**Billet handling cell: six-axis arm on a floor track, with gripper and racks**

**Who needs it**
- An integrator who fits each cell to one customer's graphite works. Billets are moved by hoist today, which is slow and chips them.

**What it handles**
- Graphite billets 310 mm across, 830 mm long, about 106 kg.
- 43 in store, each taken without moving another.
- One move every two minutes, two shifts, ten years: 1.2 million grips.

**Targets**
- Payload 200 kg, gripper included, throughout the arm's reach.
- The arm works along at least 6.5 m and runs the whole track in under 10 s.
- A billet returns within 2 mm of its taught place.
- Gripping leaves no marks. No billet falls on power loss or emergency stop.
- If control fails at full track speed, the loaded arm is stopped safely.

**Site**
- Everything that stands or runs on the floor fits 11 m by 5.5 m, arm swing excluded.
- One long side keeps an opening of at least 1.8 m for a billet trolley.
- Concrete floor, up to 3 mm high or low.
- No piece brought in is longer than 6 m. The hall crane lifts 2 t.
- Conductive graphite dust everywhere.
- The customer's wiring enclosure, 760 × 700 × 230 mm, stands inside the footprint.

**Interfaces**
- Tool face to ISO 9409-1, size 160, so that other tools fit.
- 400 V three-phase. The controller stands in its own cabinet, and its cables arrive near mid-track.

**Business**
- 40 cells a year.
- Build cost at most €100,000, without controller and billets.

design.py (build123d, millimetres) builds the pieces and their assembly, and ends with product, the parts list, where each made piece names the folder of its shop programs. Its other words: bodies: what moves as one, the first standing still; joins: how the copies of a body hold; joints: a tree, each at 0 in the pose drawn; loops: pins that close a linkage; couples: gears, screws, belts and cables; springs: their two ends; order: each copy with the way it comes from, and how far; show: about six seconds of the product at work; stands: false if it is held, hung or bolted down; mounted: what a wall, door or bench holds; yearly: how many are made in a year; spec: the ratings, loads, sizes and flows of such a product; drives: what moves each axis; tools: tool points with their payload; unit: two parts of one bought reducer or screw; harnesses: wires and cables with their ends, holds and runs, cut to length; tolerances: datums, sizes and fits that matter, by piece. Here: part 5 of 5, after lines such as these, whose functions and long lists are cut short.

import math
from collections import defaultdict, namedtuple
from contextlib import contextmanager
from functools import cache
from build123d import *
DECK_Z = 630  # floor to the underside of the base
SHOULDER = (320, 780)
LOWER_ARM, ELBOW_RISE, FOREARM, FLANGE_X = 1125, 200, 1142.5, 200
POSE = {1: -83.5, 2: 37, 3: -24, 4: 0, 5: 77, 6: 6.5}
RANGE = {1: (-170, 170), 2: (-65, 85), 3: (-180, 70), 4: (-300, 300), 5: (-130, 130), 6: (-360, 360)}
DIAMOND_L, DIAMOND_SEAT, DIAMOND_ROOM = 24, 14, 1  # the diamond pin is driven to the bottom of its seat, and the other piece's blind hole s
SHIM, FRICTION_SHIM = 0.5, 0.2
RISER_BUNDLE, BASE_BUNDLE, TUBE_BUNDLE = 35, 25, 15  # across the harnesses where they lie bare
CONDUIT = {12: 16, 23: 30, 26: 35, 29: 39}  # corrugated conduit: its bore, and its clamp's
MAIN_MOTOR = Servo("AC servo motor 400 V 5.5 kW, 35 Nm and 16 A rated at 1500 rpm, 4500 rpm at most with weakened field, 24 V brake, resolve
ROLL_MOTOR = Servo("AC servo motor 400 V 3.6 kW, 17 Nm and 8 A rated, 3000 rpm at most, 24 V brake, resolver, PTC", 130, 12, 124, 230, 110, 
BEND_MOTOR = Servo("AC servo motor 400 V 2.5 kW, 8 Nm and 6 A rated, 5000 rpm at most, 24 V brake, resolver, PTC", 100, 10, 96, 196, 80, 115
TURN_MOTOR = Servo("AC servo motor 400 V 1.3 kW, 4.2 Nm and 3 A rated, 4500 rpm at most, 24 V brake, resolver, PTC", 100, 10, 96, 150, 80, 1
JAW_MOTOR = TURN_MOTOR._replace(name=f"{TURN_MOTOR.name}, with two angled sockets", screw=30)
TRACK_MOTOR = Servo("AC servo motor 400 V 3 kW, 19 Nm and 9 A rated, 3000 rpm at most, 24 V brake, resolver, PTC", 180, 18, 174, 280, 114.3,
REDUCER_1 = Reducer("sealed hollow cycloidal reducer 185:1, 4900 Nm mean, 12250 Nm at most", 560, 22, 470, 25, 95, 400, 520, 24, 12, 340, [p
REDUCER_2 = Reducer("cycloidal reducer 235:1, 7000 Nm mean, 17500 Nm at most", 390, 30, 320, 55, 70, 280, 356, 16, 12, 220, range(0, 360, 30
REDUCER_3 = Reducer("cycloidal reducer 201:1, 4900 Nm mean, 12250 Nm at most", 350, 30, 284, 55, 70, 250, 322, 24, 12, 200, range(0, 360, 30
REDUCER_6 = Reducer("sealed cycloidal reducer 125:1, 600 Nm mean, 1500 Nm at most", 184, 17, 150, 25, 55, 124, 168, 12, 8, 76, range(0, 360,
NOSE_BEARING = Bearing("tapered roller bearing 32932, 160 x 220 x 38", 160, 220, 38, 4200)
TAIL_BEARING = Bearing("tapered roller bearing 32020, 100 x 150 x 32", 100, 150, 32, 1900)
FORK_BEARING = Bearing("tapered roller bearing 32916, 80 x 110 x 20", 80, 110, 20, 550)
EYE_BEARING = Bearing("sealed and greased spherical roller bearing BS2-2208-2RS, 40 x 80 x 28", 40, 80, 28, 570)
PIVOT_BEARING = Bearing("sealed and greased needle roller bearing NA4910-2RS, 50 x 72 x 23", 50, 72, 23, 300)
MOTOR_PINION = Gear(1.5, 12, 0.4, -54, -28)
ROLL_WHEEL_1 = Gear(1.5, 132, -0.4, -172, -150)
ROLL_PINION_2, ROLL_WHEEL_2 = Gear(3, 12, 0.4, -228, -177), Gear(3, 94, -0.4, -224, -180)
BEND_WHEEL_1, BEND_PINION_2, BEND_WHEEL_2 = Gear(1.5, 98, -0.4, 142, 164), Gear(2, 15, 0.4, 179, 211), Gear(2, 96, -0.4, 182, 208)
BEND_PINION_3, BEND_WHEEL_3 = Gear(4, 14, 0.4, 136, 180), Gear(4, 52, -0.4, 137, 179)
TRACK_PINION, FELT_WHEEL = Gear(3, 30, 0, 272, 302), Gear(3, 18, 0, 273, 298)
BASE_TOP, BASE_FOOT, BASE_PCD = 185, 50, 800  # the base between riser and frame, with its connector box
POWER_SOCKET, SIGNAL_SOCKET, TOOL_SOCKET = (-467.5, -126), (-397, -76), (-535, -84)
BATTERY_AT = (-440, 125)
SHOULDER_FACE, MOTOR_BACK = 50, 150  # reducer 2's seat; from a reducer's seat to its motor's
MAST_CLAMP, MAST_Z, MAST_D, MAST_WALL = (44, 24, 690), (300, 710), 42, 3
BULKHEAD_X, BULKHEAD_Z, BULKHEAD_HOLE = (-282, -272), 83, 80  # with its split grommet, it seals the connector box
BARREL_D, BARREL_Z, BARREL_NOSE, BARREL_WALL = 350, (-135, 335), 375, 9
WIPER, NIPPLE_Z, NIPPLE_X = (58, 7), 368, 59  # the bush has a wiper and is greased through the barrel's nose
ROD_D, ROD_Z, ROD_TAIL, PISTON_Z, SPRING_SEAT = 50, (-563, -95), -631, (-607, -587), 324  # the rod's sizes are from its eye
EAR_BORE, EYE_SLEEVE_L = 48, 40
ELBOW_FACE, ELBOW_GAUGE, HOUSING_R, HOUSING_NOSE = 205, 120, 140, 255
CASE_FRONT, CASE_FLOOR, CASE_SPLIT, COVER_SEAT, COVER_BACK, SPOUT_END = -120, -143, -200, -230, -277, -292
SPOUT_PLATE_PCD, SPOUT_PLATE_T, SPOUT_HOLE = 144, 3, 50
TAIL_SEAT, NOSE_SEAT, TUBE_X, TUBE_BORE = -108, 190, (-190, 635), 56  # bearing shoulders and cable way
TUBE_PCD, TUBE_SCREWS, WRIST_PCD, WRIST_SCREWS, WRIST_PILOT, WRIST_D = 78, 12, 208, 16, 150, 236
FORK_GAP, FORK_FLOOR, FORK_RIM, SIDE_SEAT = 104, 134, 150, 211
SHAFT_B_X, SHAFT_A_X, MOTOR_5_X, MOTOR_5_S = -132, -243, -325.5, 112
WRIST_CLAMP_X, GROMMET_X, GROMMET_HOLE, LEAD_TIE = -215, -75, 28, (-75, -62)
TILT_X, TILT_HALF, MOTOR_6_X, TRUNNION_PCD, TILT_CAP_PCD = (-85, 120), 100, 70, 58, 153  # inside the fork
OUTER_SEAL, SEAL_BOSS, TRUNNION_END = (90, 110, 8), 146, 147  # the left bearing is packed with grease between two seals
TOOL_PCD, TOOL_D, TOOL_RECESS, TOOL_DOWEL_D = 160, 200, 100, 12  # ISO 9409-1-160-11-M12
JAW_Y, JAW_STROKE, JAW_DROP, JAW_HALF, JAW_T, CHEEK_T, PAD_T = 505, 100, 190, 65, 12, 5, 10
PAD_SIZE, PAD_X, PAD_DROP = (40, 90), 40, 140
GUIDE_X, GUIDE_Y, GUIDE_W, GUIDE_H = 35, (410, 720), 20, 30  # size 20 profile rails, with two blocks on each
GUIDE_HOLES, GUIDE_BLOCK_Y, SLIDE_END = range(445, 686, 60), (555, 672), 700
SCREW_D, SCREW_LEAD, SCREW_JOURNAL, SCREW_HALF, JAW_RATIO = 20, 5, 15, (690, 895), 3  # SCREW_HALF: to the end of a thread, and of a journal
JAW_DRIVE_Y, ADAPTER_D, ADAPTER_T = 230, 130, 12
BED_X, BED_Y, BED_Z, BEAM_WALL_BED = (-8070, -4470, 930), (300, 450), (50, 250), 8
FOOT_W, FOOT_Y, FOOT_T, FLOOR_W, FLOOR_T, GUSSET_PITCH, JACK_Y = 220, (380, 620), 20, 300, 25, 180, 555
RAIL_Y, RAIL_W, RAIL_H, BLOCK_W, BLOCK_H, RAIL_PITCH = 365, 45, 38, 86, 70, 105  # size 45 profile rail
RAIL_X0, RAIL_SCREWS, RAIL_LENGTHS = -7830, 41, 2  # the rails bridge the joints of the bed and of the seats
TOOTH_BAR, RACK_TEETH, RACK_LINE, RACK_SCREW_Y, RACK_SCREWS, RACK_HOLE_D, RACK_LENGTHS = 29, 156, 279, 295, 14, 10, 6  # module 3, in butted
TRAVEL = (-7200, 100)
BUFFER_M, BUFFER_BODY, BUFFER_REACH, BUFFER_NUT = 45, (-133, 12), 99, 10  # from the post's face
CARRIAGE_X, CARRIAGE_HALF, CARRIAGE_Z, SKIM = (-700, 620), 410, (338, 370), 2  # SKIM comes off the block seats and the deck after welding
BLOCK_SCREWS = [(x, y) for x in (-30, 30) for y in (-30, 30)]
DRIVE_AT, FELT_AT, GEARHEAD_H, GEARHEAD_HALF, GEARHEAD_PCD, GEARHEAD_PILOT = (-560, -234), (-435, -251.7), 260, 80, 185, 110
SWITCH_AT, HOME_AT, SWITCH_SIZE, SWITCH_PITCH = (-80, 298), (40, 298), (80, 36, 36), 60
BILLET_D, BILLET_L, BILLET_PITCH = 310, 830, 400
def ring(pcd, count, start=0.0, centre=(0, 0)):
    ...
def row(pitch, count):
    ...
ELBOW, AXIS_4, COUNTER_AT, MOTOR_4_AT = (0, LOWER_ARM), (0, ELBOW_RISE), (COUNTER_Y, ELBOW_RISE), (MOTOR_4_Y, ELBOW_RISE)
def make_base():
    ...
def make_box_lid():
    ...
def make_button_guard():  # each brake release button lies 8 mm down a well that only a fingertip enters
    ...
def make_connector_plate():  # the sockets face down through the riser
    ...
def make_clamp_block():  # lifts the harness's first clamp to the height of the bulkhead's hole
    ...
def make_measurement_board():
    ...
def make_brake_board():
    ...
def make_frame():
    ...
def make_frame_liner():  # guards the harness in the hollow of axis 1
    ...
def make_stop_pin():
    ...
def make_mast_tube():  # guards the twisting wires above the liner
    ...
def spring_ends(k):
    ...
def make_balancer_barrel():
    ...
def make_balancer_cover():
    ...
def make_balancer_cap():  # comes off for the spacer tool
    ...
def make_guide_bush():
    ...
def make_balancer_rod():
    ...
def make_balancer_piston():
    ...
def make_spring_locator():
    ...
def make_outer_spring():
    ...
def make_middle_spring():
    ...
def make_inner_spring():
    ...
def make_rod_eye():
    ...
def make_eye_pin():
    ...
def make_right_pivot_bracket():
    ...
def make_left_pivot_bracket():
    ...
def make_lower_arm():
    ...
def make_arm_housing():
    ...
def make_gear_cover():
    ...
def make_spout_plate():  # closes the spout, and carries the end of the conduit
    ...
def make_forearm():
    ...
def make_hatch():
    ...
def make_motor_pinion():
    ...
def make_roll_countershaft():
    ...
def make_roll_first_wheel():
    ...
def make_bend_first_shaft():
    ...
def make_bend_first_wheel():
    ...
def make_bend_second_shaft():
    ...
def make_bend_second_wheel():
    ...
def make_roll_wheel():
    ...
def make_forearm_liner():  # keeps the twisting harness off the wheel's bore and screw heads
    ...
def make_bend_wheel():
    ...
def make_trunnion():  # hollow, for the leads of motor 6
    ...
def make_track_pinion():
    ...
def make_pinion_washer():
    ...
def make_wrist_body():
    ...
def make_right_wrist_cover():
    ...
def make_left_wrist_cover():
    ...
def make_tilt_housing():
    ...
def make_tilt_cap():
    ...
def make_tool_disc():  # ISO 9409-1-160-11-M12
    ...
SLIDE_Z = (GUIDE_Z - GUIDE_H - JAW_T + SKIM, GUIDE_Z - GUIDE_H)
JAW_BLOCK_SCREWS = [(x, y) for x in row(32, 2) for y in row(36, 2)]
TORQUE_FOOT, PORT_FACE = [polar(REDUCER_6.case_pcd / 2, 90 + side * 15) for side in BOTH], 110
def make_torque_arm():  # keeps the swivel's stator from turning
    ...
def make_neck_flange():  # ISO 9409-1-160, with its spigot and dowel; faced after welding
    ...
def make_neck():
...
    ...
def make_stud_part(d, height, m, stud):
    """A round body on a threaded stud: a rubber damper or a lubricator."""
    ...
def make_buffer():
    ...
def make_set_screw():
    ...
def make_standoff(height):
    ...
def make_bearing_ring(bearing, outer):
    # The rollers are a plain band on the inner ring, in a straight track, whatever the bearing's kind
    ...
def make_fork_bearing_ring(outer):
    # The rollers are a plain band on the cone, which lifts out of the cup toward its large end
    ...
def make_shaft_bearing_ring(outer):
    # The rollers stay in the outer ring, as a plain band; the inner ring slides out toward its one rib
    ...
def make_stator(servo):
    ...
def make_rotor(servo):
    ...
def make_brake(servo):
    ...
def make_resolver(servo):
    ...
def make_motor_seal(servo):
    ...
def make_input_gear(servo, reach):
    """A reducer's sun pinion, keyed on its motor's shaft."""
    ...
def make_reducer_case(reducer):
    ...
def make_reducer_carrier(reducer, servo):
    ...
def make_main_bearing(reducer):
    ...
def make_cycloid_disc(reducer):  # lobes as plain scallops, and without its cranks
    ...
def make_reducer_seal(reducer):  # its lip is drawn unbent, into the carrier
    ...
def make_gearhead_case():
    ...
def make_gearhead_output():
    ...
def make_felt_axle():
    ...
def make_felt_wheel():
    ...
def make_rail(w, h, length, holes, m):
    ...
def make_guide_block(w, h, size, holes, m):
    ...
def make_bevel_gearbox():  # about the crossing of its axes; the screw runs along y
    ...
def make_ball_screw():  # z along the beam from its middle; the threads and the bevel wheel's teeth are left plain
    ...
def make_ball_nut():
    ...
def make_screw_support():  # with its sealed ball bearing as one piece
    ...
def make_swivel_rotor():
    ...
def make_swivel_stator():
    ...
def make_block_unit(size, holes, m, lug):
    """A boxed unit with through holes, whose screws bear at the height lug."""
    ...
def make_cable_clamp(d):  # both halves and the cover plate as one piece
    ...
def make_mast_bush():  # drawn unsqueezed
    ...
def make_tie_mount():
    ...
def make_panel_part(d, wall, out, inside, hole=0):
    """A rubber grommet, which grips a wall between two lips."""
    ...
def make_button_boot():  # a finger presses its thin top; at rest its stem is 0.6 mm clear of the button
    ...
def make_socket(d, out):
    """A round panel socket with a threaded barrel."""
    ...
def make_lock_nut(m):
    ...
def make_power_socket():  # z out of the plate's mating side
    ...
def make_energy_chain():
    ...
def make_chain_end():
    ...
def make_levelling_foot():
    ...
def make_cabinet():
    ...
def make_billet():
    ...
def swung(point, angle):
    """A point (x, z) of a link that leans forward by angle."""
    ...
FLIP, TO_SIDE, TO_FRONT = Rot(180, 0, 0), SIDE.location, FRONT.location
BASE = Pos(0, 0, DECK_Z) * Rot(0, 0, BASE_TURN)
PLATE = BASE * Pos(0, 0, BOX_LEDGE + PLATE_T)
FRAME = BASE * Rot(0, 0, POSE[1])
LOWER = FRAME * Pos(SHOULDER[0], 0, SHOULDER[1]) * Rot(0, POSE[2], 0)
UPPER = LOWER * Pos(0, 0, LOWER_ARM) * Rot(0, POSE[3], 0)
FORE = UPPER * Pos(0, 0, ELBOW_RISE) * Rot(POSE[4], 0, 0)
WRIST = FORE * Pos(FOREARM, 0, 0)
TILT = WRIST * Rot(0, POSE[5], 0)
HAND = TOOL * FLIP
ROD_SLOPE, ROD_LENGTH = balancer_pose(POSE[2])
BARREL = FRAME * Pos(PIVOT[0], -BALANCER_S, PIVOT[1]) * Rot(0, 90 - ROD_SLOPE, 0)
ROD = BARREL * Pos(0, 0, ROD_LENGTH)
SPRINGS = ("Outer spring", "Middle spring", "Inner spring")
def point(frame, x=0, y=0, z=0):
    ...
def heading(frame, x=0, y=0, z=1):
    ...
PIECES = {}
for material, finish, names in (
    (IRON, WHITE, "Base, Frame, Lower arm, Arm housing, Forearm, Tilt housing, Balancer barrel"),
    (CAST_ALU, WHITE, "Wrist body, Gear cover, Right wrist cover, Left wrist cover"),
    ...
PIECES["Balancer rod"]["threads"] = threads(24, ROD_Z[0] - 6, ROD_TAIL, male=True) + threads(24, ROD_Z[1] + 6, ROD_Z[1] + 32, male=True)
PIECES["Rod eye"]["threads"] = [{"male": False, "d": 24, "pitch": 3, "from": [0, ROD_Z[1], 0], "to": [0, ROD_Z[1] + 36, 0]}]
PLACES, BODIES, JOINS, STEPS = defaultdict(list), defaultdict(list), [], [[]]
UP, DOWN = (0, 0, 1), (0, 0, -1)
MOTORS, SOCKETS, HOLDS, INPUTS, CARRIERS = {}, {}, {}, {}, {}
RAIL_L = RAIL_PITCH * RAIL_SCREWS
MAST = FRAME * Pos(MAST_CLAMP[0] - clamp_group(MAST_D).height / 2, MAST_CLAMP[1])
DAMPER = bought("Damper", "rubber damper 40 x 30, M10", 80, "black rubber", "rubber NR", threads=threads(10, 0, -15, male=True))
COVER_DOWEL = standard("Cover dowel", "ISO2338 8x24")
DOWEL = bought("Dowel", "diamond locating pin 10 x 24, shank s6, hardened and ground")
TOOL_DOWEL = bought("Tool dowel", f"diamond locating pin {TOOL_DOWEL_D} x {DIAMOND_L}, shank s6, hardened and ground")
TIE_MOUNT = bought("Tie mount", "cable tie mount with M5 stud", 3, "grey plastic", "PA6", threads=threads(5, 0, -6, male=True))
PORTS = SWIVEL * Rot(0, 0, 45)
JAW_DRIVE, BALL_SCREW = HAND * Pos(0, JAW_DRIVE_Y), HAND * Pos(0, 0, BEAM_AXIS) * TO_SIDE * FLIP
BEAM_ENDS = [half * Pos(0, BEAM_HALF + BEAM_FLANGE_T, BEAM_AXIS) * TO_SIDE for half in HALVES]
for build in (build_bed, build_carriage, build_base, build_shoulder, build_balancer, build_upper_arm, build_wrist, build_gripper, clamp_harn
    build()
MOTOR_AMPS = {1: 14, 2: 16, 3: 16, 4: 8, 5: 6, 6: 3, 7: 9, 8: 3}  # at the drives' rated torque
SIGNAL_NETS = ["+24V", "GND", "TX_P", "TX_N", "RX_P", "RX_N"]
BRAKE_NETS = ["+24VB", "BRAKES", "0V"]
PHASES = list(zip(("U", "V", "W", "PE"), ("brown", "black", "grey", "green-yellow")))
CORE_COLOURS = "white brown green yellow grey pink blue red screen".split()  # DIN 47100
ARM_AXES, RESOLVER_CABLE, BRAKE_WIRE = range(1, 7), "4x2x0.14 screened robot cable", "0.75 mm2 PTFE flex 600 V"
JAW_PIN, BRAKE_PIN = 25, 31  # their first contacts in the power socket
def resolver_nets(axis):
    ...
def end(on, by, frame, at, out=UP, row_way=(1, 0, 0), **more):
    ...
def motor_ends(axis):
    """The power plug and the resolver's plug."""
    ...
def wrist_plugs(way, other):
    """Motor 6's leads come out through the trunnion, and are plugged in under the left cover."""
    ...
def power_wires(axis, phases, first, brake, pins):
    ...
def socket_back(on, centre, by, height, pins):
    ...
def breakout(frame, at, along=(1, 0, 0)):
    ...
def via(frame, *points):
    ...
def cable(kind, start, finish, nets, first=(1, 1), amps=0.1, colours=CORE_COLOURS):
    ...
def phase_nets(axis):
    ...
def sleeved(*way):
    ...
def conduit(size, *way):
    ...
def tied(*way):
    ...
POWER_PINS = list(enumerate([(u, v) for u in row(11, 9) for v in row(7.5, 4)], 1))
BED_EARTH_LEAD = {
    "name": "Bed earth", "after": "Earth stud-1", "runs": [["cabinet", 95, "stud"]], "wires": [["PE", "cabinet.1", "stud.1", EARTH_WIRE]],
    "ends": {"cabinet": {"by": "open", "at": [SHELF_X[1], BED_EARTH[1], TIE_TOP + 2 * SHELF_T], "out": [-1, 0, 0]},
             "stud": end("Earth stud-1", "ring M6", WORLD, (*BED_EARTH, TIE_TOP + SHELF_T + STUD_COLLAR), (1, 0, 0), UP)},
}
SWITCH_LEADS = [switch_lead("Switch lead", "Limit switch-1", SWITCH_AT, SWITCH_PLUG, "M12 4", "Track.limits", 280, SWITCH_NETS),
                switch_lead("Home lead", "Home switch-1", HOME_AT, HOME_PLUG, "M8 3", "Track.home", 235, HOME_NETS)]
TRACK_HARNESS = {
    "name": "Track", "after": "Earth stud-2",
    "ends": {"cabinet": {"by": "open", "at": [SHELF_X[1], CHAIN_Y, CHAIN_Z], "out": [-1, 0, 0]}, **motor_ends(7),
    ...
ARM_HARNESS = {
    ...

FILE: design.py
    "runs": [tied("power", 190, "y0"), tied("brakes", 200, "y0"), *[[f"r{axis}", length, "y0"] for axis, length in zip((*ARM_AXES, 8), (130, 125, 125, 125, 130, 140, 175))],
             ["y0", 24, "base", 975, *via(BASE, (-230, 0, BULKHEAD_Z), (-70, 0, 70), (0, 0, 150)), *via(MAST, (0, 0, MAST_Z[0])), "mast", 34, "mast top"],
             conduit(29, "mast top", 466, *via(FRAME, (35, 50, 800), (92, 127, 845), (150, 204, 800)), "y2"),
             sleeved("y2", 140, "m1"), sleeved("y2", 330, *via(FRAME, (250, 255, 500)), "m2"), ["y2", 155, "s1"], ["y2", 320, *via(FRAME, (260, 305, 540)), "s2"],
             conduit(26, "y2", 450, *via(FRAME, (175, 190, 500), (180, 50, 460)), "frame", 775, *via(FRAME, (185, -260, 490)), *via(LOWER, (10, -385, -60), (60, -378, 140)), "arm low", 645, "arm high",
                     990, *via(LOWER, (30, -385, 1030), (0, -460, 1150)), *via(UPPER, (110, -380, 250), (190, -180, 360)), "top", 255, "y3", 240, "y4"),
             sleeved("y3", 215, "m4"), ["y3", 170, "s4"], sleeved("y4", 210, "m3"), ["y4", 210, "s3"],
             conduit(23, "y4", 505, *via(UPPER, (200, 265, 25)), "tail", 610, *via(UPPER, (-330, 245, 45), (-435, 130, 120), (-380, 15, 190)), "spout"),
             ["spout", 868, "tube"], sleeved("tube", 382, *via(WRIST, (-500, 10, 0), (-405, 75, 0), (-372, 125, 0)), "y5"),
             ["y5", 75, "m5"], ["y5", 79, "s5"], ["y5", 150, *via(WRIST, (-305, 165, -35)), "m6"], ["y5", 170, *via(WRIST, (-315, 185, -35)), "s6"],
             conduit(12, "y5", 55, "wrist", 175, "grommet", 490, *via(WRIST, (-55, 350, -40)), *via(PORTS, (0, 350, 60)), "y7"), sleeved("y7", 70, "m8"), ["y7", 78, "s8"]],
    "wires": [wire for axis in ARM_AXES for wire in power_wires(axis, "power", 4 * axis - 3, "brakes", (axis, axis + 6))] + power_wires(8, "power", JAW_PIN, "power", (JAW_PIN + 4, JAW_PIN + 5)),
    "cables": [cable(RESOLVER_CABLE, f"r{axis}", f"s{axis}", resolver_nets(axis), amps=0.05) for axis in (*ARM_AXES, 8)],
}

MOTOR_6_LEADS = {
    "name": "Motor 6 leads", "after": "Tie mount-1",
    "ends": {"motor": {**SOCKETS[6][0], "by": "lead"}, **wrist_plugs(1, "Arm")},
    "holds": {"tie": {"tie": "Tie mount-1", **breakout(WRIST, (LEAD_TIE[0], FORK_FLOOR + 13, LEAD_TIE[1]))}, "y0": breakout(WRIST, (LEAD_TIE[0] - 20, FORK_FLOOR + 13, LEAD_TIE[1]))},
    "runs": [["m6", 65, "y0"], ["s6", 72, "y0"], sleeved("y0", 20, "tie", 440, *via(WRIST, (0, 155, -85), (75, 165, -45), (70, 180, 35), (0, 140, 0)), "motor")],
    "wires": power_wires(6, "motor", 1, "motor", (5, 6)), "cables": [cable(RESOLVER_CABLE, "motor", "s6", resolver_nets(6), (7, 1), 0.05)],
}
BOX_LEADS = [
    {"name": "Brake supply", "after": "Measurement board-1", "runs": [["power", 210, "board"]],
     "ends": {"power": socket_back("Power socket-1", POWER_SOCKET, "ferrule", 8, POWER_PINS[BRAKE_PIN - 1:BRAKE_PIN + 2]), "board": {"board": "Brake board-1", "ref": "J1"}},
     "wires": [[net, f"power.{BRAKE_PIN + k}", f"board.{k + 1}", f"{BRAKE_WIRE} {colour}", 4] for k, (net, colour) in enumerate(zip(BRAKE_NETS, ("red", "orange", "blue")))]},
    {"name": "Signal lead", "after": "Measurement board-1", "runs": [{"via": ["socket", 135, "board"], "cover": "twisted"}],
     "ends": {"socket": socket_back("Signal socket-1", SIGNAL_SOCKET, "solder", 6, enumerate(ring(12, 6), 1)), "board": {"board": "Measurement board-1", "ref": "J1"}},
     "wires": [[net, f"socket.{k + 1}", f"board.{k + 1}", f"AWG24 {CORE_COLOURS[k]}", 0.2] for k, net in enumerate(SIGNAL_NETS)]},
    {"name": "Battery lead", "after": "Measurement board-1", "runs": [["battery", 85, "board"]],
     "ends": {"battery": end("Battery-1", "lead", PLATE, (*BATTERY_AT, 38)), "board": {"board": "Measurement board-1", "ref": "J8"}},
     "wires": [["BAT", "battery.1", "board.1", "AWG24 red", 0.01], ["GND", "battery.2", "board.2", "AWG24 black", 0.01]]},
]
JAW_POWER = cable("6x0.75 screened cable", "swivel", "motor", phase_nets(8) + ["BRAKE8", "0V"], amps=MOTOR_AMPS[8], colours=[c for _, c in PHASES] + ["red", "blue"])
JAW_LEADS = [{"name": f"Jaw {name}", "runs": [["swivel", length, *via(HAND, (out, 110, -90)), "motor"]], "cables": [lead],
              "ends": {"swivel": end("Swivel rotor-1", plug["by"], HAND, (PORT_FACE, y, -76), (1, 0, 0), UP), "motor": plug}}
             for (name, lead, y, out, length), plug in zip((("power", JAW_POWER, -13, 270, 440), ("resolver", cable(RESOLVER_CABLE, "swivel", "motor", resolver_nets(8), amps=0.05), 14, 200, 310)), motor_ends(8).values())]
HARNESSES = [BED_EARTH_LEAD, *SWITCH_LEADS, TRACK_HARNESS, ARM_HARNESS, MOTOR_6_LEADS, *BOX_LEADS, *JAW_LEADS]


def copies(name, piece):
    return [place * piece for place in PLACES[name]]


if __name__ == "__main__":
    assembly = Compound(children=[
        *copies("Floor plate", make_floor_plate()),  # Floor plate
        *copies("Long bed beam", make_long_bed_beam()),  # Long bed beam
        *copies("Bed tie", make_bed_tie()),  # Bed tie
        *copies("Bed flange", make_bed_flange()),  # Bed flange
        *copies("Rail seat", make_rail_seat()),  # Rail seat
        *copies("Foot plate", make_foot_plate()),  # Foot plate
        *copies("Foot gusset", make_foot_gusset()),  # Foot gusset
        *copies("Buffer post", make_buffer_post()),  # Buffer post
        *copies("Buffer rib", make_buffer_rib()),  # Buffer rib
        *copies("Trough", make_trough()),  # Trough
        *copies("Short bed beam", make_short_bed_beam()),  # Short bed beam
        *copies("Chain shelf", make_chain_shelf()),  # Chain shelf
        *copies("Bolt M20x45", make_bolt(20, 45)),  # Bolt M20x45
        *copies("Packing", make_ring(22, 90, BED_Z[0] - FOOT_T - FLOOR_T)),  # Packing
        *copies("Bolt M16x50", make_bolt(16, 50)),  # Bolt M16x50
        *copies("Nut M16", make_nut(16)),  # Nut M16
        *copies("Bed dowel", make_dowel(16, 30)),  # Bed dowel
        *copies("Track rail", make_rail(RAIL_W, RAIL_H, RAIL_L, row(RAIL_PITCH, RAIL_SCREWS), 12)),  # Track rail
        *copies("Screw M12x40", make_screw(12, 40)),  # Screw M12x40
        *copies("Track guide block", make_guide_block(RAIL_W, RAIL_H, (140, BLOCK_W, BLOCK_H), BLOCK_SCREWS, 10)),  # Track guide block
        *copies("Toothed rack", make_toothed_rack()),  # Toothed rack
        *copies("Screw M8x45", make_screw(8, 45)),  # Screw M8x45
        *copies("Limit cam", make_limit_cam()),  # Limit cam
        *copies("Screw M8x30", make_screw(8, 30)),  # Screw M8x30
        *copies("Carriage plate", make_carriage_plate()),  # Carriage plate
        *copies("Riser web", make_riser_web()),  # Riser web
        *copies("Riser cross web", make_riser_cross_web()),  # Riser cross web
        *copies("Riser rib", make_riser_rib()),  # Riser rib
        *copies("Jack lug", make_jack_lug()),  # Jack lug
        *copies("Riser deck", make_riser_deck()),  # Riser deck
        *copies("Guide pin", make_dowel(20, 60)),  # Guide pin
        *copies("Sleeve grommet", make_panel_part(24, CARRIAGE_Z[1] - CARRIAGE_Z[0], 2, 3, 18)),  # Sleeve grommet
        *copies("Limit switch", make_block_unit(SWITCH_SIZE, [(x, 0) for x in row(SWITCH_PITCH, 2)], 6, 28)),  # Limit switch
        *copies("Home switch", make_block_unit(SWITCH_SIZE, [(x, 0) for x in row(SWITCH_PITCH, 2)], 6, 28)),  # Home switch
        *copies("Screw M6x45", make_screw(6, 45)),  # Screw M6x45
        *copies("Felt axle", make_felt_axle()),  # Felt axle
        *copies("Felt wheel", make_felt_wheel()),  # Felt wheel
        *copies("Screw M10x35", make_screw(10, 35)),  # Screw M10x35
        *copies("Lubricator", make_stud_part(56, 90, 10, 12)),  # Lubricator
        *copies("Gearhead case", make_gearhead_case()),  # Gearhead case
        *copies("Gearhead output", make_gearhead_output()),  # Gearhead output
        *copies("Track pinion", make_track_pinion()),  # Track pinion
        *copies("Pinion washer", make_pinion_washer()),  # Pinion washer
        *copies("Screw M12x30", make_screw(12, 30)),  # Screw M12x30
        *copies("Track motor stator", make_stator(TRACK_MOTOR)),  # Track motor stator
        *copies("Track motor rotor", make_rotor(TRACK_MOTOR)),  # Track motor rotor
        *copies("Track motor brake", make_brake(TRACK_MOTOR)),  # Track motor brake
        *copies("Track motor resolver", make_resolver(TRACK_MOTOR)),  # Track motor resolver
        *copies("Track motor O-ring", make_motor_seal(TRACK_MOTOR)),  # Track motor O-ring
        *copies("Gearhead sun", make_input_gear(TRACK_MOTOR, 150)),  # Gearhead sun
        *copies("Screw M12x35", make_screw(12, 35)),  # Screw M12x35
        *copies("Set screw M8x30", make_set_screw()),  # Set screw M8x30
        *copies("Nut M8", make_nut(8)),  # Nut M8
        *copies("Washer M10", make_ring(10.5, 20, 2)),  # Washer M10
        *copies("Buffer", make_buffer()),  # Buffer
        *copies("Buffer nut", make_ring(BUFFER_M, 58, BUFFER_NUT)),  # Buffer nut
        *copies("End plate", make_end_plate()),  # End plate
        *copies("Chain bracket", make_chain_bracket()),  # Chain bracket
        *copies("Cable guard", make_cable_guard()),  # Cable guard
        *copies("Screw M8x25", make_screw(8, 25)),  # Screw M8x25
        *copies("Energy chain", make_energy_chain()),  # Energy chain
        *copies("Chain end", make_chain_end()),  # Chain end
        *copies("Screw M6x50", make_screw(6, 50)),  # Screw M6x50
        *copies("Earth stud", make_earth_stud()),  # Earth stud
        *copies("Base", make_base()),  # Base
        *copies("Washer M24", make_ring(25, 44, 4)),  # Washer M24
        *copies("Bolt M24x80", make_bolt(24, 80)),  # Bolt M24x80
        *copies("Base grommet", make_panel_part(BULKHEAD_HOLE, BULKHEAD_X[1] - BULKHEAD_X[0], 3, 4, BASE_BUNDLE + 1)),  # Base grommet
        *copies("Connector plate", make_connector_plate()),  # Connector plate
        *copies("Power socket", make_power_socket()),  # Power socket
        *copies("Screw M4x8", make_screw(4, 8)),  # Screw M4x8
        *copies("Clamp block", make_clamp_block()),  # Clamp block
        *copies("Signal socket", make_socket(25, 22)),  # Signal socket
        *copies("Lock nut M25", make_lock_nut(25)),  # Lock nut M25
        *copies("Tool socket", make_socket(16, 14)),  # Tool socket
        *copies("Lock nut M16", make_lock_nut(16)),  # Lock nut M16
        *copies("Battery", make_block_unit((92, 40, 38), [(x, 0) for x in row(80, 2)], 4, 4)),  # Battery
        *copies("Standoff 12", make_standoff(12)),  # Standoff 12
        *copies("Measurement board", make_measurement_board()),  # Measurement board
        *copies("Screw M3x6", make_screw(3, 6)),  # Screw M3x6
        *copies("Screw M6x12", make_screw(6, 12)),  # Screw M6x12
        *copies("Reducer 1 case", make_reducer_case(REDUCER_1)),  # Reducer 1 case
        *copies("Reducer 1 carrier", make_reducer_carrier(REDUCER_1, MAIN_MOTOR)),  # Reducer 1 carrier
        *copies("Reducer 1 main bearing", make_main_bearing(REDUCER_1)),  # Reducer 1 main bearing
        *copies("Reducer 1 disc", make_cycloid_disc(REDUCER_1)),  # Reducer 1 disc
        *copies("Reducer 1 seal", make_reducer_seal(REDUCER_1)),  # Reducer 1 seal
        *copies("Frame liner", make_frame_liner()),  # Frame liner
        *copies("Frame", make_frame()),  # Frame
        *copies("Stop pin", make_stop_pin()),  # Stop pin
        *copies("Screw M16x140", make_screw(16, 140)),  # Screw M16x140
        *copies("Main motor stator", make_stator(MAIN_MOTOR)),  # Main motor stator
        *copies("Main motor rotor", make_rotor(MAIN_MOTOR)),  # Main motor rotor
        *copies("Main motor brake", make_brake(MAIN_MOTOR)),  # Main motor brake
        *copies("Main motor resolver", make_resolver(MAIN_MOTOR)),  # Main motor resolver
        *copies("Main motor O-ring", make_motor_seal(MAIN_MOTOR)),  # Main motor O-ring
        *copies("Reducer 1 input gear", make_input_gear(MAIN_MOTOR, 150)),  # Reducer 1 input gear
        *copies("Mast tube", make_mast_tube()),  # Mast tube
        *copies("Mast bush", make_mast_bush()),  # Mast bush
        *copies("Reducer 2 case", make_reducer_case(REDUCER_2)),  # Reducer 2 case
        *copies("Reducer 2 carrier", make_reducer_carrier(REDUCER_2, MAIN_MOTOR)),  # Reducer 2 carrier
        *copies("Reducer 2 main bearing", make_main_bearing(REDUCER_2)),  # Reducer 2 main bearing
        *copies("Reducer 2 disc", make_cycloid_disc(REDUCER_2)),  # Reducer 2 disc
        *copies("Reducer 2 seal", make_reducer_seal(REDUCER_2)),  # Reducer 2 seal
        *copies("Screw M12x50", make_screw(12, 50)),  # Screw M12x50
        *copies("Reducer 2 input gear", make_input_gear(MAIN_MOTOR, 200)),  # Reducer 2 input gear
        *copies("Oil plug", make_oil_plug()),  # Oil plug
        *copies("Damper", make_stud_part(40, 30, 10, 15)),  # Damper
        *copies("Lower arm", make_lower_arm()),  # Lower arm
        *copies("Screw M16x50", make_screw(16, 50)),  # Screw M16x50
        *copies("Balancer barrel", make_balancer_barrel()),  # Balancer barrel
        *copies("Guide bush", make_guide_bush()),  # Guide bush
        *copies("Wiper", make_ring(ROD_D, *WIPER)),  # Wiper
        *copies("Grease nipple", make_grease_nipple()),  # Grease nipple
        *copies("Screw M6x16", make_screw(6, 16)),  # Screw M6x16
        *copies("Outer spring", make_outer_spring()),  # Outer spring
        *copies("Middle spring", make_middle_spring()),  # Middle spring
        *copies("Inner spring", make_inner_spring()),  # Inner spring
        *copies("Balancer rod", make_balancer_rod()),  # Balancer rod
        *copies("Spring locator", make_spring_locator()),  # Spring locator
        *copies("Balancer piston", make_balancer_piston()),  # Balancer piston
        *copies("Nut M24", make_nut(24)),  # Nut M24
        *copies("Rod eye", make_rod_eye()),  # Rod eye
        *copies("Eye bearing cup", make_bearing_ring(EYE_BEARING, True)),  # Eye bearing cup
        *copies("Eye bearing cone", make_bearing_ring(EYE_BEARING, False)),  # Eye bearing cone
        *copies("Balancer cover", make_balancer_cover()),  # Balancer cover
        *copies("Screw M10x25", make_screw(10, 25)),  # Screw M10x25
        *copies("Balancer cap", make_balancer_cap()),  # Balancer cap
        *copies("Eye pin", make_eye_pin()),  # Eye pin
        *copies("Eye sleeve", make_ring(EYE_BEARING.bore, EAR_BORE, EYE_SLEEVE_L)),  # Eye sleeve
        *copies("Screw M6x20", make_screw(6, 20)),  # Screw M6x20
        *copies("Left pivot bracket", make_left_pivot_bracket()),  # Left pivot bracket
        *copies("Pivot bearing cup", make_bearing_ring(PIVOT_BEARING, True)),  # Pivot bearing cup
        *copies("Pivot bearing cone", make_bearing_ring(PIVOT_BEARING, False)),  # Pivot bearing cone
        *copies("Bracket dowel", make_dowel(16, 60)),  # Bracket dowel
        *copies("Screw M16x45", make_screw(16, 45)),  # Screw M16x45
        *copies("Right pivot bracket", make_right_pivot_bracket()),  # Right pivot bracket
        *copies("Arm housing", make_arm_housing()),  # Arm housing
        *copies("Nose bearing cup", make_bearing_ring(NOSE_BEARING, True)),  # Nose bearing cup
        *copies("Nose bearing cone", make_bearing_ring(NOSE_BEARING, False)),  # Nose bearing cone
        *copies("Shaft seal 180", make_ring(180, 220, 15)),  # Shaft seal 180
        *copies("Forearm", make_forearm()),  # Forearm
        *copies("Tail bearing cup", make_bearing_ring(TAIL_BEARING, True)),  # Tail bearing cup
        *copies("Tail bearing cone", make_bearing_ring(TAIL_BEARING, False)),  # Tail bearing cone
        *copies("Cover dowel", make_dowel(8, 24)),  # Cover dowel
        *copies("Shaft bearing cup", make_shaft_bearing_ring(True)),  # Shaft bearing cup
        *copies("Shaft bearing cone", make_shaft_bearing_ring(False)),  # Shaft bearing cone
        *copies("Roll countershaft", make_roll_countershaft()),  # Roll countershaft
        *copies("Key", make_key()),  # Key
        *copies("Roll first wheel", make_roll_first_wheel()),  # Roll first wheel
        *copies("Shim 100", make_ring(100.2, 114, SHIM)),  # Shim 100
        *copies("Roll friction shim", make_friction_shim(63, TAIL_BEARING.bore - 2, ring(TUBE_PCD, TUBE_SCREWS))),  # Roll friction shim
        *copies("Roll wheel", make_roll_wheel()),  # Roll wheel
        *copies("Forearm liner", make_forearm_liner()),  # Forearm liner
        *copies("Gear cover", make_gear_cover()),  # Gear cover
        *copies("Shaft seal 120", make_ring(120, 150, 12)),  # Shaft seal 120
        *copies("Screw M8x60", make_screw(8, 60)),  # Screw M8x60
        *copies("Roll motor stator", make_stator(ROLL_MOTOR)),  # Roll motor stator
        *copies("Roll motor rotor", make_rotor(ROLL_MOTOR)),  # Roll motor rotor
        *copies("Roll motor brake", make_brake(ROLL_MOTOR)),  # Roll motor brake
        *copies("Roll motor resolver", make_resolver(ROLL_MOTOR)),  # Roll motor resolver
        *copies("Roll motor O-ring", make_motor_seal(ROLL_MOTOR)),  # Roll motor O-ring
        *copies("Motor pinion", make_motor_pinion()),  # Motor pinion
        *copies("Reducer 3 case", make_reducer_case(REDUCER_3)),  # Reducer 3 case
        *copies("Reducer 3 carrier", make_reducer_carrier(REDUCER_3, MAIN_MOTOR)),  # Reducer 3 carrier
        *copies("Reducer 3 main bearing", make_main_bearing(REDUCER_3)),  # Reducer 3 main bearing
        *copies("Reducer 3 disc", make_cycloid_disc(REDUCER_3)),  # Reducer 3 disc
        *copies("Reducer 3 seal", make_reducer_seal(REDUCER_3)),  # Reducer 3 seal
        *copies("Reducer 3 input gear", make_input_gear(MAIN_MOTOR, 200)),  # Reducer 3 input gear
        *copies("Cable clamp 16", make_cable_clamp(CONDUIT[12])),  # Cable clamp 16
        *copies("Wrist body", make_wrist_body()),  # Wrist body
        *copies("Dowel", make_diamond_pin(10, DIAMOND_L)),  # Dowel
        *copies("Tilt housing", make_tilt_housing()),  # Tilt housing
        *copies("Reducer 6 case", make_reducer_case(REDUCER_6)),  # Reducer 6 case
        *copies("Reducer 6 carrier", make_reducer_carrier(REDUCER_6, TURN_MOTOR)),  # Reducer 6 carrier
        *copies("Reducer 6 main bearing", make_main_bearing(REDUCER_6)),  # Reducer 6 main bearing
        *copies("Reducer 6 disc", make_cycloid_disc(REDUCER_6)),  # Reducer 6 disc
        *copies("Reducer 6 seal", make_reducer_seal(REDUCER_6)),  # Reducer 6 seal
        *copies("Turn motor stator", make_stator(TURN_MOTOR)),  # Turn motor stator
        *copies("Turn motor rotor", make_rotor(TURN_MOTOR)),  # Turn motor rotor
        *copies("Turn motor brake", make_brake(TURN_MOTOR)),  # Turn motor brake
        *copies("Turn motor resolver", make_resolver(TURN_MOTOR)),  # Turn motor resolver
        *copies("Turn motor O-ring", make_motor_seal(TURN_MOTOR)),  # Turn motor O-ring
        *copies("Reducer 6 input gear", make_input_gear(TURN_MOTOR, 88)),  # Reducer 6 input gear
        *copies("Tilt cap", make_tilt_cap()),  # Tilt cap
        *copies("Screw M5x12", make_screw(5, 12)),  # Screw M5x12
        *copies("Shaft seal 80", make_ring(80, 100, 10)),  # Shaft seal 80
        *copies("Fork bearing cup", make_fork_bearing_ring(True)),  # Fork bearing cup
        *copies("Fork bearing cone", make_fork_bearing_ring(False)),  # Fork bearing cone
        *copies("Shim 80", make_ring(80.2, OUTER_SEAL[0], SHIM)),  # Shim 80
        *copies("Trunnion", make_trunnion()),  # Trunnion
        *copies("Screw M8x65", make_screw(8, 65)),  # Screw M8x65
        *copies("Shaft seal 90", make_ring(*OUTER_SEAL)),  # Shaft seal 90
        *copies("Friction shim", make_friction_shim(36, FORK_BEARING.bore - 1, ring(TRUNNION_PCD, 8))),  # Friction shim
        *copies("Bend wheel", make_bend_wheel()),  # Bend wheel
        *copies("Screw M10x80", make_screw(10, 80)),  # Screw M10x80
        *copies("Bend first shaft", make_bend_first_shaft()),  # Bend first shaft
        *copies("Bend first wheel", make_bend_first_wheel()),  # Bend first wheel
        *copies("Bend second shaft", make_bend_second_shaft()),  # Bend second shaft
        *copies("Bend second wheel", make_bend_second_wheel()),  # Bend second wheel
        *copies("Right wrist cover", make_right_wrist_cover()),  # Right wrist cover
        *copies("Screw M6x30", make_screw(6, 30)),  # Screw M6x30
        *copies("Bend motor stator", make_stator(BEND_MOTOR)),  # Bend motor stator
        *copies("Bend motor rotor", make_rotor(BEND_MOTOR)),  # Bend motor rotor
        *copies("Bend motor brake", make_brake(BEND_MOTOR)),  # Bend motor brake
        *copies("Bend motor resolver", make_resolver(BEND_MOTOR)),  # Bend motor resolver
        *copies("Bend motor O-ring", make_motor_seal(BEND_MOTOR)),  # Bend motor O-ring
        *copies("Screw M10x40", make_screw(10, 40)),  # Screw M10x40
        *copies("Torque arm", make_torque_arm()),  # Torque arm
        *copies("Screw M8x35", make_screw(8, 35)),  # Screw M8x35
        *copies("Tool disc", make_tool_disc()),  # Tool disc
        *copies("Tool dowel", make_diamond_pin(TOOL_DOWEL_D, DIAMOND_L)),  # Tool dowel
        *copies("Swivel stator", make_swivel_stator()),  # Swivel stator
        *copies("Swivel rotor", make_swivel_rotor()),  # Swivel rotor
        *copies("Gripper beam", make_gripper_beam()),  # Gripper beam
        *copies("Beam flange", make_beam_flange()),  # Beam flange
        *copies("Guide seat", make_guide_seat()),  # Guide seat
        *copies("Motor seat", make_motor_seat()),  # Motor seat
        *copies("Saddle", make_saddle()),  # Saddle
        *copies("Neck", make_neck()),  # Neck
        *copies("Neck rib", make_neck_rib()),  # Neck rib
        *copies("Neck flange", make_neck_flange()),  # Neck flange
        *copies("Bevel gearbox", make_bevel_gearbox()),  # Bevel gearbox
        *copies("Ball screw", make_ball_screw()),  # Ball screw
        *copies("Ball nut", make_ball_nut()),  # Ball nut
        *copies("Nut block", make_nut_block()),  # Nut block
        *copies("Motor adapter", make_motor_adapter()),  # Motor adapter
        *copies("Screw M6x35", make_screw(6, 35)),  # Screw M6x35
        *copies("Jaw motor stator", make_stator(JAW_MOTOR)),  # Jaw motor stator
        *copies("Jaw motor rotor", make_rotor(JAW_MOTOR)),  # Jaw motor rotor
        *copies("Jaw motor brake", make_brake(JAW_MOTOR)),  # Jaw motor brake
        *copies("Jaw motor resolver", make_resolver(JAW_MOTOR)),  # Jaw motor resolver
        *copies("Jaw motor O-ring", make_motor_seal(JAW_MOTOR)),  # Jaw motor O-ring
        *copies("Bevel pinion", make_input_gear(JAW_MOTOR, 58)),  # Bevel pinion
        *copies("Jaw rail", make_rail(GUIDE_W, 18, GUIDE_Y[1] - GUIDE_Y[0], [y - sum(GUIDE_Y) / 2 for y in GUIDE_HOLES], 5)),  # Jaw rail
        *copies("Screw M5x16", make_screw(5, 16)),  # Screw M5x16
        *copies("Jaw guide block", make_guide_block(GUIDE_W, 18, (77.5, 44, GUIDE_H), [p[::-1] for p in JAW_BLOCK_SCREWS], 5)),  # Jaw guide block
        *copies("Jaw slide", make_jaw_slide()),  # Jaw slide
        *copies("Jaw lug", make_jaw_lug()),  # Jaw lug
        *copies("Jaw plate", make_jaw_plate()),  # Jaw plate
        *copies("Jaw cheek", make_jaw_cheek()),  # Jaw cheek
        *copies("Jaw pad", make_jaw_pad()),  # Jaw pad
        *copies("Screw M10x70", make_screw(10, 70)),  # Screw M10x70
        *copies("Bearing plate", make_bearing_plate()),  # Bearing plate
        *copies("Screw support", make_screw_support()),  # Screw support
        *copies("Screw M5x20", make_screw(5, 20)),  # Screw M5x20
        *copies("Tie mount", make_tie_mount()),  # Tie mount
        *copies("Screw M12x120", make_screw(12, 120)),  # Screw M12x120
        *copies("Cable clamp 25", make_cable_clamp(BASE_BUNDLE)),  # Cable clamp 25
        *copies("Cable clamp 42", make_cable_clamp(MAST_D)),  # Cable clamp 42
        *copies("Cable clamp 35", make_cable_clamp(CONDUIT[26])),  # Cable clamp 35
        *copies("Cable clamp 30", make_cable_clamp(CONDUIT[23])),  # Cable clamp 30
        *copies("Cable clamp 15", make_cable_clamp(TUBE_BUNDLE)),  # Cable clamp 15
        *copies("Screw M6x55", make_screw(6, 55)),  # Screw M6x55
        *copies("Screw M6x70", make_screw(6, 70)),  # Screw M6x70
        *copies("Spout plate", make_spout_plate()),  # Spout plate
        *copies("Spout grommet", make_panel_part(SPOUT_HOLE, SPOUT_PLATE_T, 3, 5, CONDUIT[23])),  # Spout grommet
        *copies("Left wrist cover", make_left_wrist_cover()),  # Left wrist cover
        *copies("Grommet", make_panel_part(GROMMET_HOLE, 12, 2, 3, CONDUIT[12])),  # Grommet
        *copies("Hatch", make_hatch()),  # Hatch
        *copies("Standoff 150", make_standoff(150)),  # Standoff 150
        *copies("Brake board", make_brake_board()),  # Brake board
        *copies("Box lid", make_box_lid()),  # Box lid
        *copies("Button boot", make_button_boot()),  # Button boot
        *copies("Button guard", make_button_guard()),  # Button guard
        *copies("Long rack rail", make_long_rack_rail()),  # Long rack rail
        *copies("Rack end rail", make_rack_end_rail()),  # Rack end rail
        *copies("Rack cross rail", make_rack_cross_rail()),  # Rack cross rail
        *copies("Rack post", make_rack_post()),  # Rack post
        *copies("Cradle bar", make_cradle_bar()),  # Cradle bar
        *copies("Rack foot plate", make_rack_foot_plate()),  # Rack foot plate
        *copies("Floor bracket", make_floor_bracket()),  # Floor bracket
        *copies("Levelling foot", make_levelling_foot()),  # Levelling foot
        *copies("Billet", make_billet()),  # Billet
        *copies("Short rack rail", make_short_rack_rail()),  # Short rack rail
        *copies("Cabinet bearer", make_cabinet_bearer()),  # Cabinet bearer
        *copies("Middle rack rail", make_middle_rack_rail()),  # Middle rack rail
        *copies("Rivet nut", make_ring(6, 9, 14)),  # Rivet nut
        *copies("Cabinet", make_cabinet()),  # Cabinet
    ])


# ================================================================ joints and gearing
def hinge(name, on, moves, frame, axis=UP, **more):
    return {"name": name, "type": "hinge", "on": on, "moves": moves, "at": point(frame), "axis": heading(frame, *axis), **more}


def arm_axis(k, on, moves, frame, axis):
    return hinge(f"axis {k}", on, moves, frame, axis, range=[limit - POSE[k] for limit in RANGE[k]])


def gears(follows, drive, pinion, wheel, between, way=-1):
    return {"follows": follows, "drive": drive, "ratio": way * wheel.teeth / pinion.teeth, "between": between}


def reduction(axis, ratio):
    return {"follows": f"rotor {axis}", "drive": f"axis {axis}", "ratio": ratio, "between": [INPUTS[axis], CARRIERS[axis]], "unit": True}


def rolling(follows, gear, wheel):
    return {"follows": follows, "drive": "track", "ratio": -360 / (math.pi * gear.module * gear.teeth), "between": [wheel, f"Toothed rack-{RACK_LENGTHS}"]}


def move(seconds, track, *angles, jaws=0):
    return {"move": {"track": track, **{f"axis {k}": round(a - POSE[k], 3) for k, a in enumerate(angles, 1)}, "jaw 1": jaws}, "seconds": seconds}


def over(billet, lift=0):
    """The track's place and the six angles that hold the gripper over a billet."""
    x, y, z = PLACES["Billet"][billet - 1].position
    out, up = abs(y) - SHOULDER[0], z + lift - GRIP_Z + FLANGE_X - DECK_Z - SHOULDER[1]
    span, fore = math.hypot(out, up), math.hypot(FOREARM, ELBOW_RISE)
    lean = math.degrees(math.atan2(out, up) - math.acos((LOWER_ARM ** 2 + span ** 2 - fore ** 2) / (2 * LOWER_ARM * span)))
    elbow = swung(ELBOW, lean)
    dip = math.degrees(math.atan2(ELBOW_RISE, FOREARM) - math.atan2(up - elbow[1], out - elbow[0]))
    return round(x), -math.copysign(90, y), lean, dip - lean, 0, 90 - dip, 0


def plumb(billet, lifts):
    """Short steps that keep the shut gripper on a vertical line."""
    return [{**move(0.1, *over(billet, lift), jaws=GRIP), "steady": True} for lift in lifts]


GRIP_Z, GRIP, LIFTS = SLIDE_Z[0] - PAD_DROP, JAW_Y - BILLET_L / 2 - 0.2, range(0, 201, 40)
# Rated: the motor's torque x ratio x 0.85 (cycloidal) or 0.98 a spur stage. Peak: what the gearing bears. Then degrees a second.
# With the tool plumb axis 2 is asked 10900 Nm at most; the balancer gives up to 5200, and leaves its drive 6300 at worst, at a lean of 55 degrees.
# A level tool adds 1300 Nm; at full reach that is 9% over the rating, and may only be passed through.
# Axes 1 and 3 are rated as their reducers are, which is less than their motors give.
RATINGS = {1: (4900, 12250, 110), 2: (6990, 17400, 110), 3: (4900, 12250, 110), 4: (1400, 2700, 190), 5: (1450, 2900, 150), 6: (445, 1100, 210)}
product = {
    "name": "Six-axis arm on a floor track, with billet racks",
    "yearly": 40,
    "pieces": PIECES,
    "bodies": BODIES,
    "joins": JOINS,  # all threads get threadlocker, and all covers, lids and reducer flanges liquid gasket, which are not listed

    "joints": [
        {"name": "track", "type": "slide", "on": "ground", "moves": "carriage", "at": [0, -RAIL_Y, STRIP_TOP + RAIL_H / 2], "axis": [1, 0, 0], "range": TRAVEL},
        arm_axis(1, "carriage", "frame", FRAME * Pos(0, 0, BASE_TOP + 50), UP),
        arm_axis(2, "frame", "lower arm", LOWER * Pos(0, -SHOULDER_FACE, 0), (0, 1, 0)),
        arm_axis(3, "lower arm", "arm housing", UPPER * Pos(0, -ELBOW_FACE, 0), (0, 1, 0)),
        arm_axis(4, "arm housing", "forearm", FORE * Pos(NOSE_SEAT, 0, 0), (1, 0, 0)),
        arm_axis(5, "forearm", "tilt", TILT, (0, 1, 0)),
        arm_axis(6, "tilt", "tool", TILT * Pos(TILT_X[1], 0, 0), (1, 0, 0)),
        *[hinge(f"rotor {axis}", body, f"rotor {axis}", place) for axis, (place, body, _) in MOTORS.items()],
        hinge("pinion", "carriage", "pinion", Pos(*DRIVE_AT, CARRIAGE_Z[1])),
        hinge("felt wheel", "carriage", "felt wheel", Pos(*FELT_AT, FELT_WHEEL.z1)),
        hinge("countershaft", "arm housing", "countershaft", UPPER * TO_FRONT * Pos(*COUNTER_AT, CASE_FLOOR)),
        hinge("first shaft", "forearm", "first shaft", WRIST * Pos(SHAFT_A_X, -FORK_FLOOR, 0), (0, 1, 0)),
        hinge("second shaft", "forearm", "second shaft", WRIST * Pos(SHAFT_B_X, -FORK_FLOOR, 0), (0, 1, 0)),
        hinge("balancer", "frame", "barrel", BARREL, (0, 1, 0), range=[ROD_SLOPE - 31, ROD_SLOPE + 7]),
        {"name": "rod", "type": "slide", "on": "barrel", "moves": "rod", "at": point(BARREL, 0, 0, BARREL_NOSE), "axis": heading(BARREL), "range": [476 - ROD_LENGTH, 692 - ROD_LENGTH]},
        hinge("ball screw", "tool", "ball screw", BALL_SCREW * Pos(0, 0, JAW_DRIVE_Y)),
        *[{"name": f"jaw {k}", "type": "slide", "on": "tool", "moves": f"jaw {k}", "at": point(end), "axis": heading(end), "range": [0, JAW_STROKE]} for k, end in enumerate(BEAM_ENDS, 1)],
    ],
    "loops": [{"between": ["rod", "lower arm"], "at": point(ROD), "axis": heading(ROD, 0, 1, 0)}],
    "couples": [
        reduction(1, -185), reduction(2, 235), reduction(3, -201), reduction(6, -125),
        gears("countershaft", "axis 4", ROLL_PINION_2, ROLL_WHEEL_2, ["Roll countershaft-1", "Roll wheel-1"]),
        gears("rotor 4", "countershaft", MOTOR_PINION, ROLL_WHEEL_1, [INPUTS[4], "Roll first wheel-1"]),
        gears("second shaft", "axis 5", BEND_PINION_3, BEND_WHEEL_3, ["Bend second shaft-1", "Bend wheel-1"]),
        gears("first shaft", "second shaft", BEND_PINION_2, BEND_WHEEL_2, ["Bend first shaft-1", "Bend second wheel-1"]),
        gears("rotor 5", "first shaft", MOTOR_PINION, BEND_WHEEL_1, [INPUTS[5], "Bend first wheel-1"]),
        rolling("pinion", TRACK_PINION, "Track pinion-1"), rolling("felt wheel", FELT_WHEEL, "Felt wheel-1"),
        {"follows": "rotor 7", "drive": "pinion", "ratio": 10, "between": [INPUTS[7], "Gearhead output-1"], "unit": True},
        {"follows": "ball screw", "drive": "jaw 1", "ratio": 360 / SCREW_LEAD, "between": ["Ball screw-1", "Ball nut-1"], "unit": True},
        {"follows": "jaw 2", "drive": "ball screw", "ratio": SCREW_LEAD / 360, "between": ["Ball nut-2", "Ball screw-1"], "unit": True},
        {"follows": "rotor 8", "drive": "ball screw", "ratio": JAW_RATIO, "between": [INPUTS[8], "Ball screw-1"], "unit": True},
    ],
    # The springs are hot coiled, the middle one left-handed, then ground flat, shot peened and preset; here they are only coiled
    "springs": [{"copy": f"{name}-1", "from": ["rod", point(BARREL, 0, 0, spring_ends(k)[0])], "to": ["barrel", point(BARREL, 0, 0, spring_ends(k)[1])]} for k, name in enumerate(SPRINGS)],
    "drives": [
        {"joint": "track", "by": MOTORS[7][2], "rated": 4000, "peak": 7700, "speed": 1000, "brake": True},
        *[{"joint": f"axis {k}", "by": MOTORS[k][2], "rated": rated, "peak": peak, "speed": speed, "brake": True} for k, (rated, peak, speed) in RATINGS.items()],
        {"joint": "jaw 1", "by": MOTORS[8][2], "rated": 6700, "peak": 9000, "speed": 120, "brake": True},  # at each jaw: 4.2 Nm x 3 x 0.85 on a 5 mm lead, shared by two nuts
    ],
    "tools": [{"on": "Gripper beam-1", "at": point(HAND, 0, 0, GRIP_Z), "payload_kg": 125}],  # with the gripper, the arm's 200 kg
    "harnesses": HARNESSES,
    "tolerances": {
        "Tool disc": {"features": [{"at": [TOOL_PCD / 2, 0, -6], "size": "H7", "position": 0.02}]},  # the dowel's hole, so that any tool fits
        "together": [["Frame", f"{hand} pivot bracket"] for hand in ("Left", "Right")],
    },
    "order": STEPS[0],
    "show": [move(0.5, *over(40, 250)), move(0.6, *over(40)), move(1.5, *over(40), jaws=GRIP), *plumb(40, LIFTS[1:]), move(0.6, *over(40, 600), jaws=GRIP), move(2, -1400, 0, -15, -5, 40, 80, 90, jaws=GRIP),
             move(1.9, *over(15, 600), jaws=GRIP), move(0.6, *over(15, LIFTS[-1]), jaws=GRIP), *plumb(15, LIFTS[-2::-1]), move(1.5, *over(15)), move(0.7, *over(15, 600))],
    "stands": False,
    "mounted": [name for name in BODIES["ground"] if name.startswith(("Floor plate", "Floor bracket"))],  # anchored to the floor
    "spec": {"grams": 5700000},  # without the billets: arm 1250 kg; estimated: gripper 80, track and carriage 2800, racks 1570
}
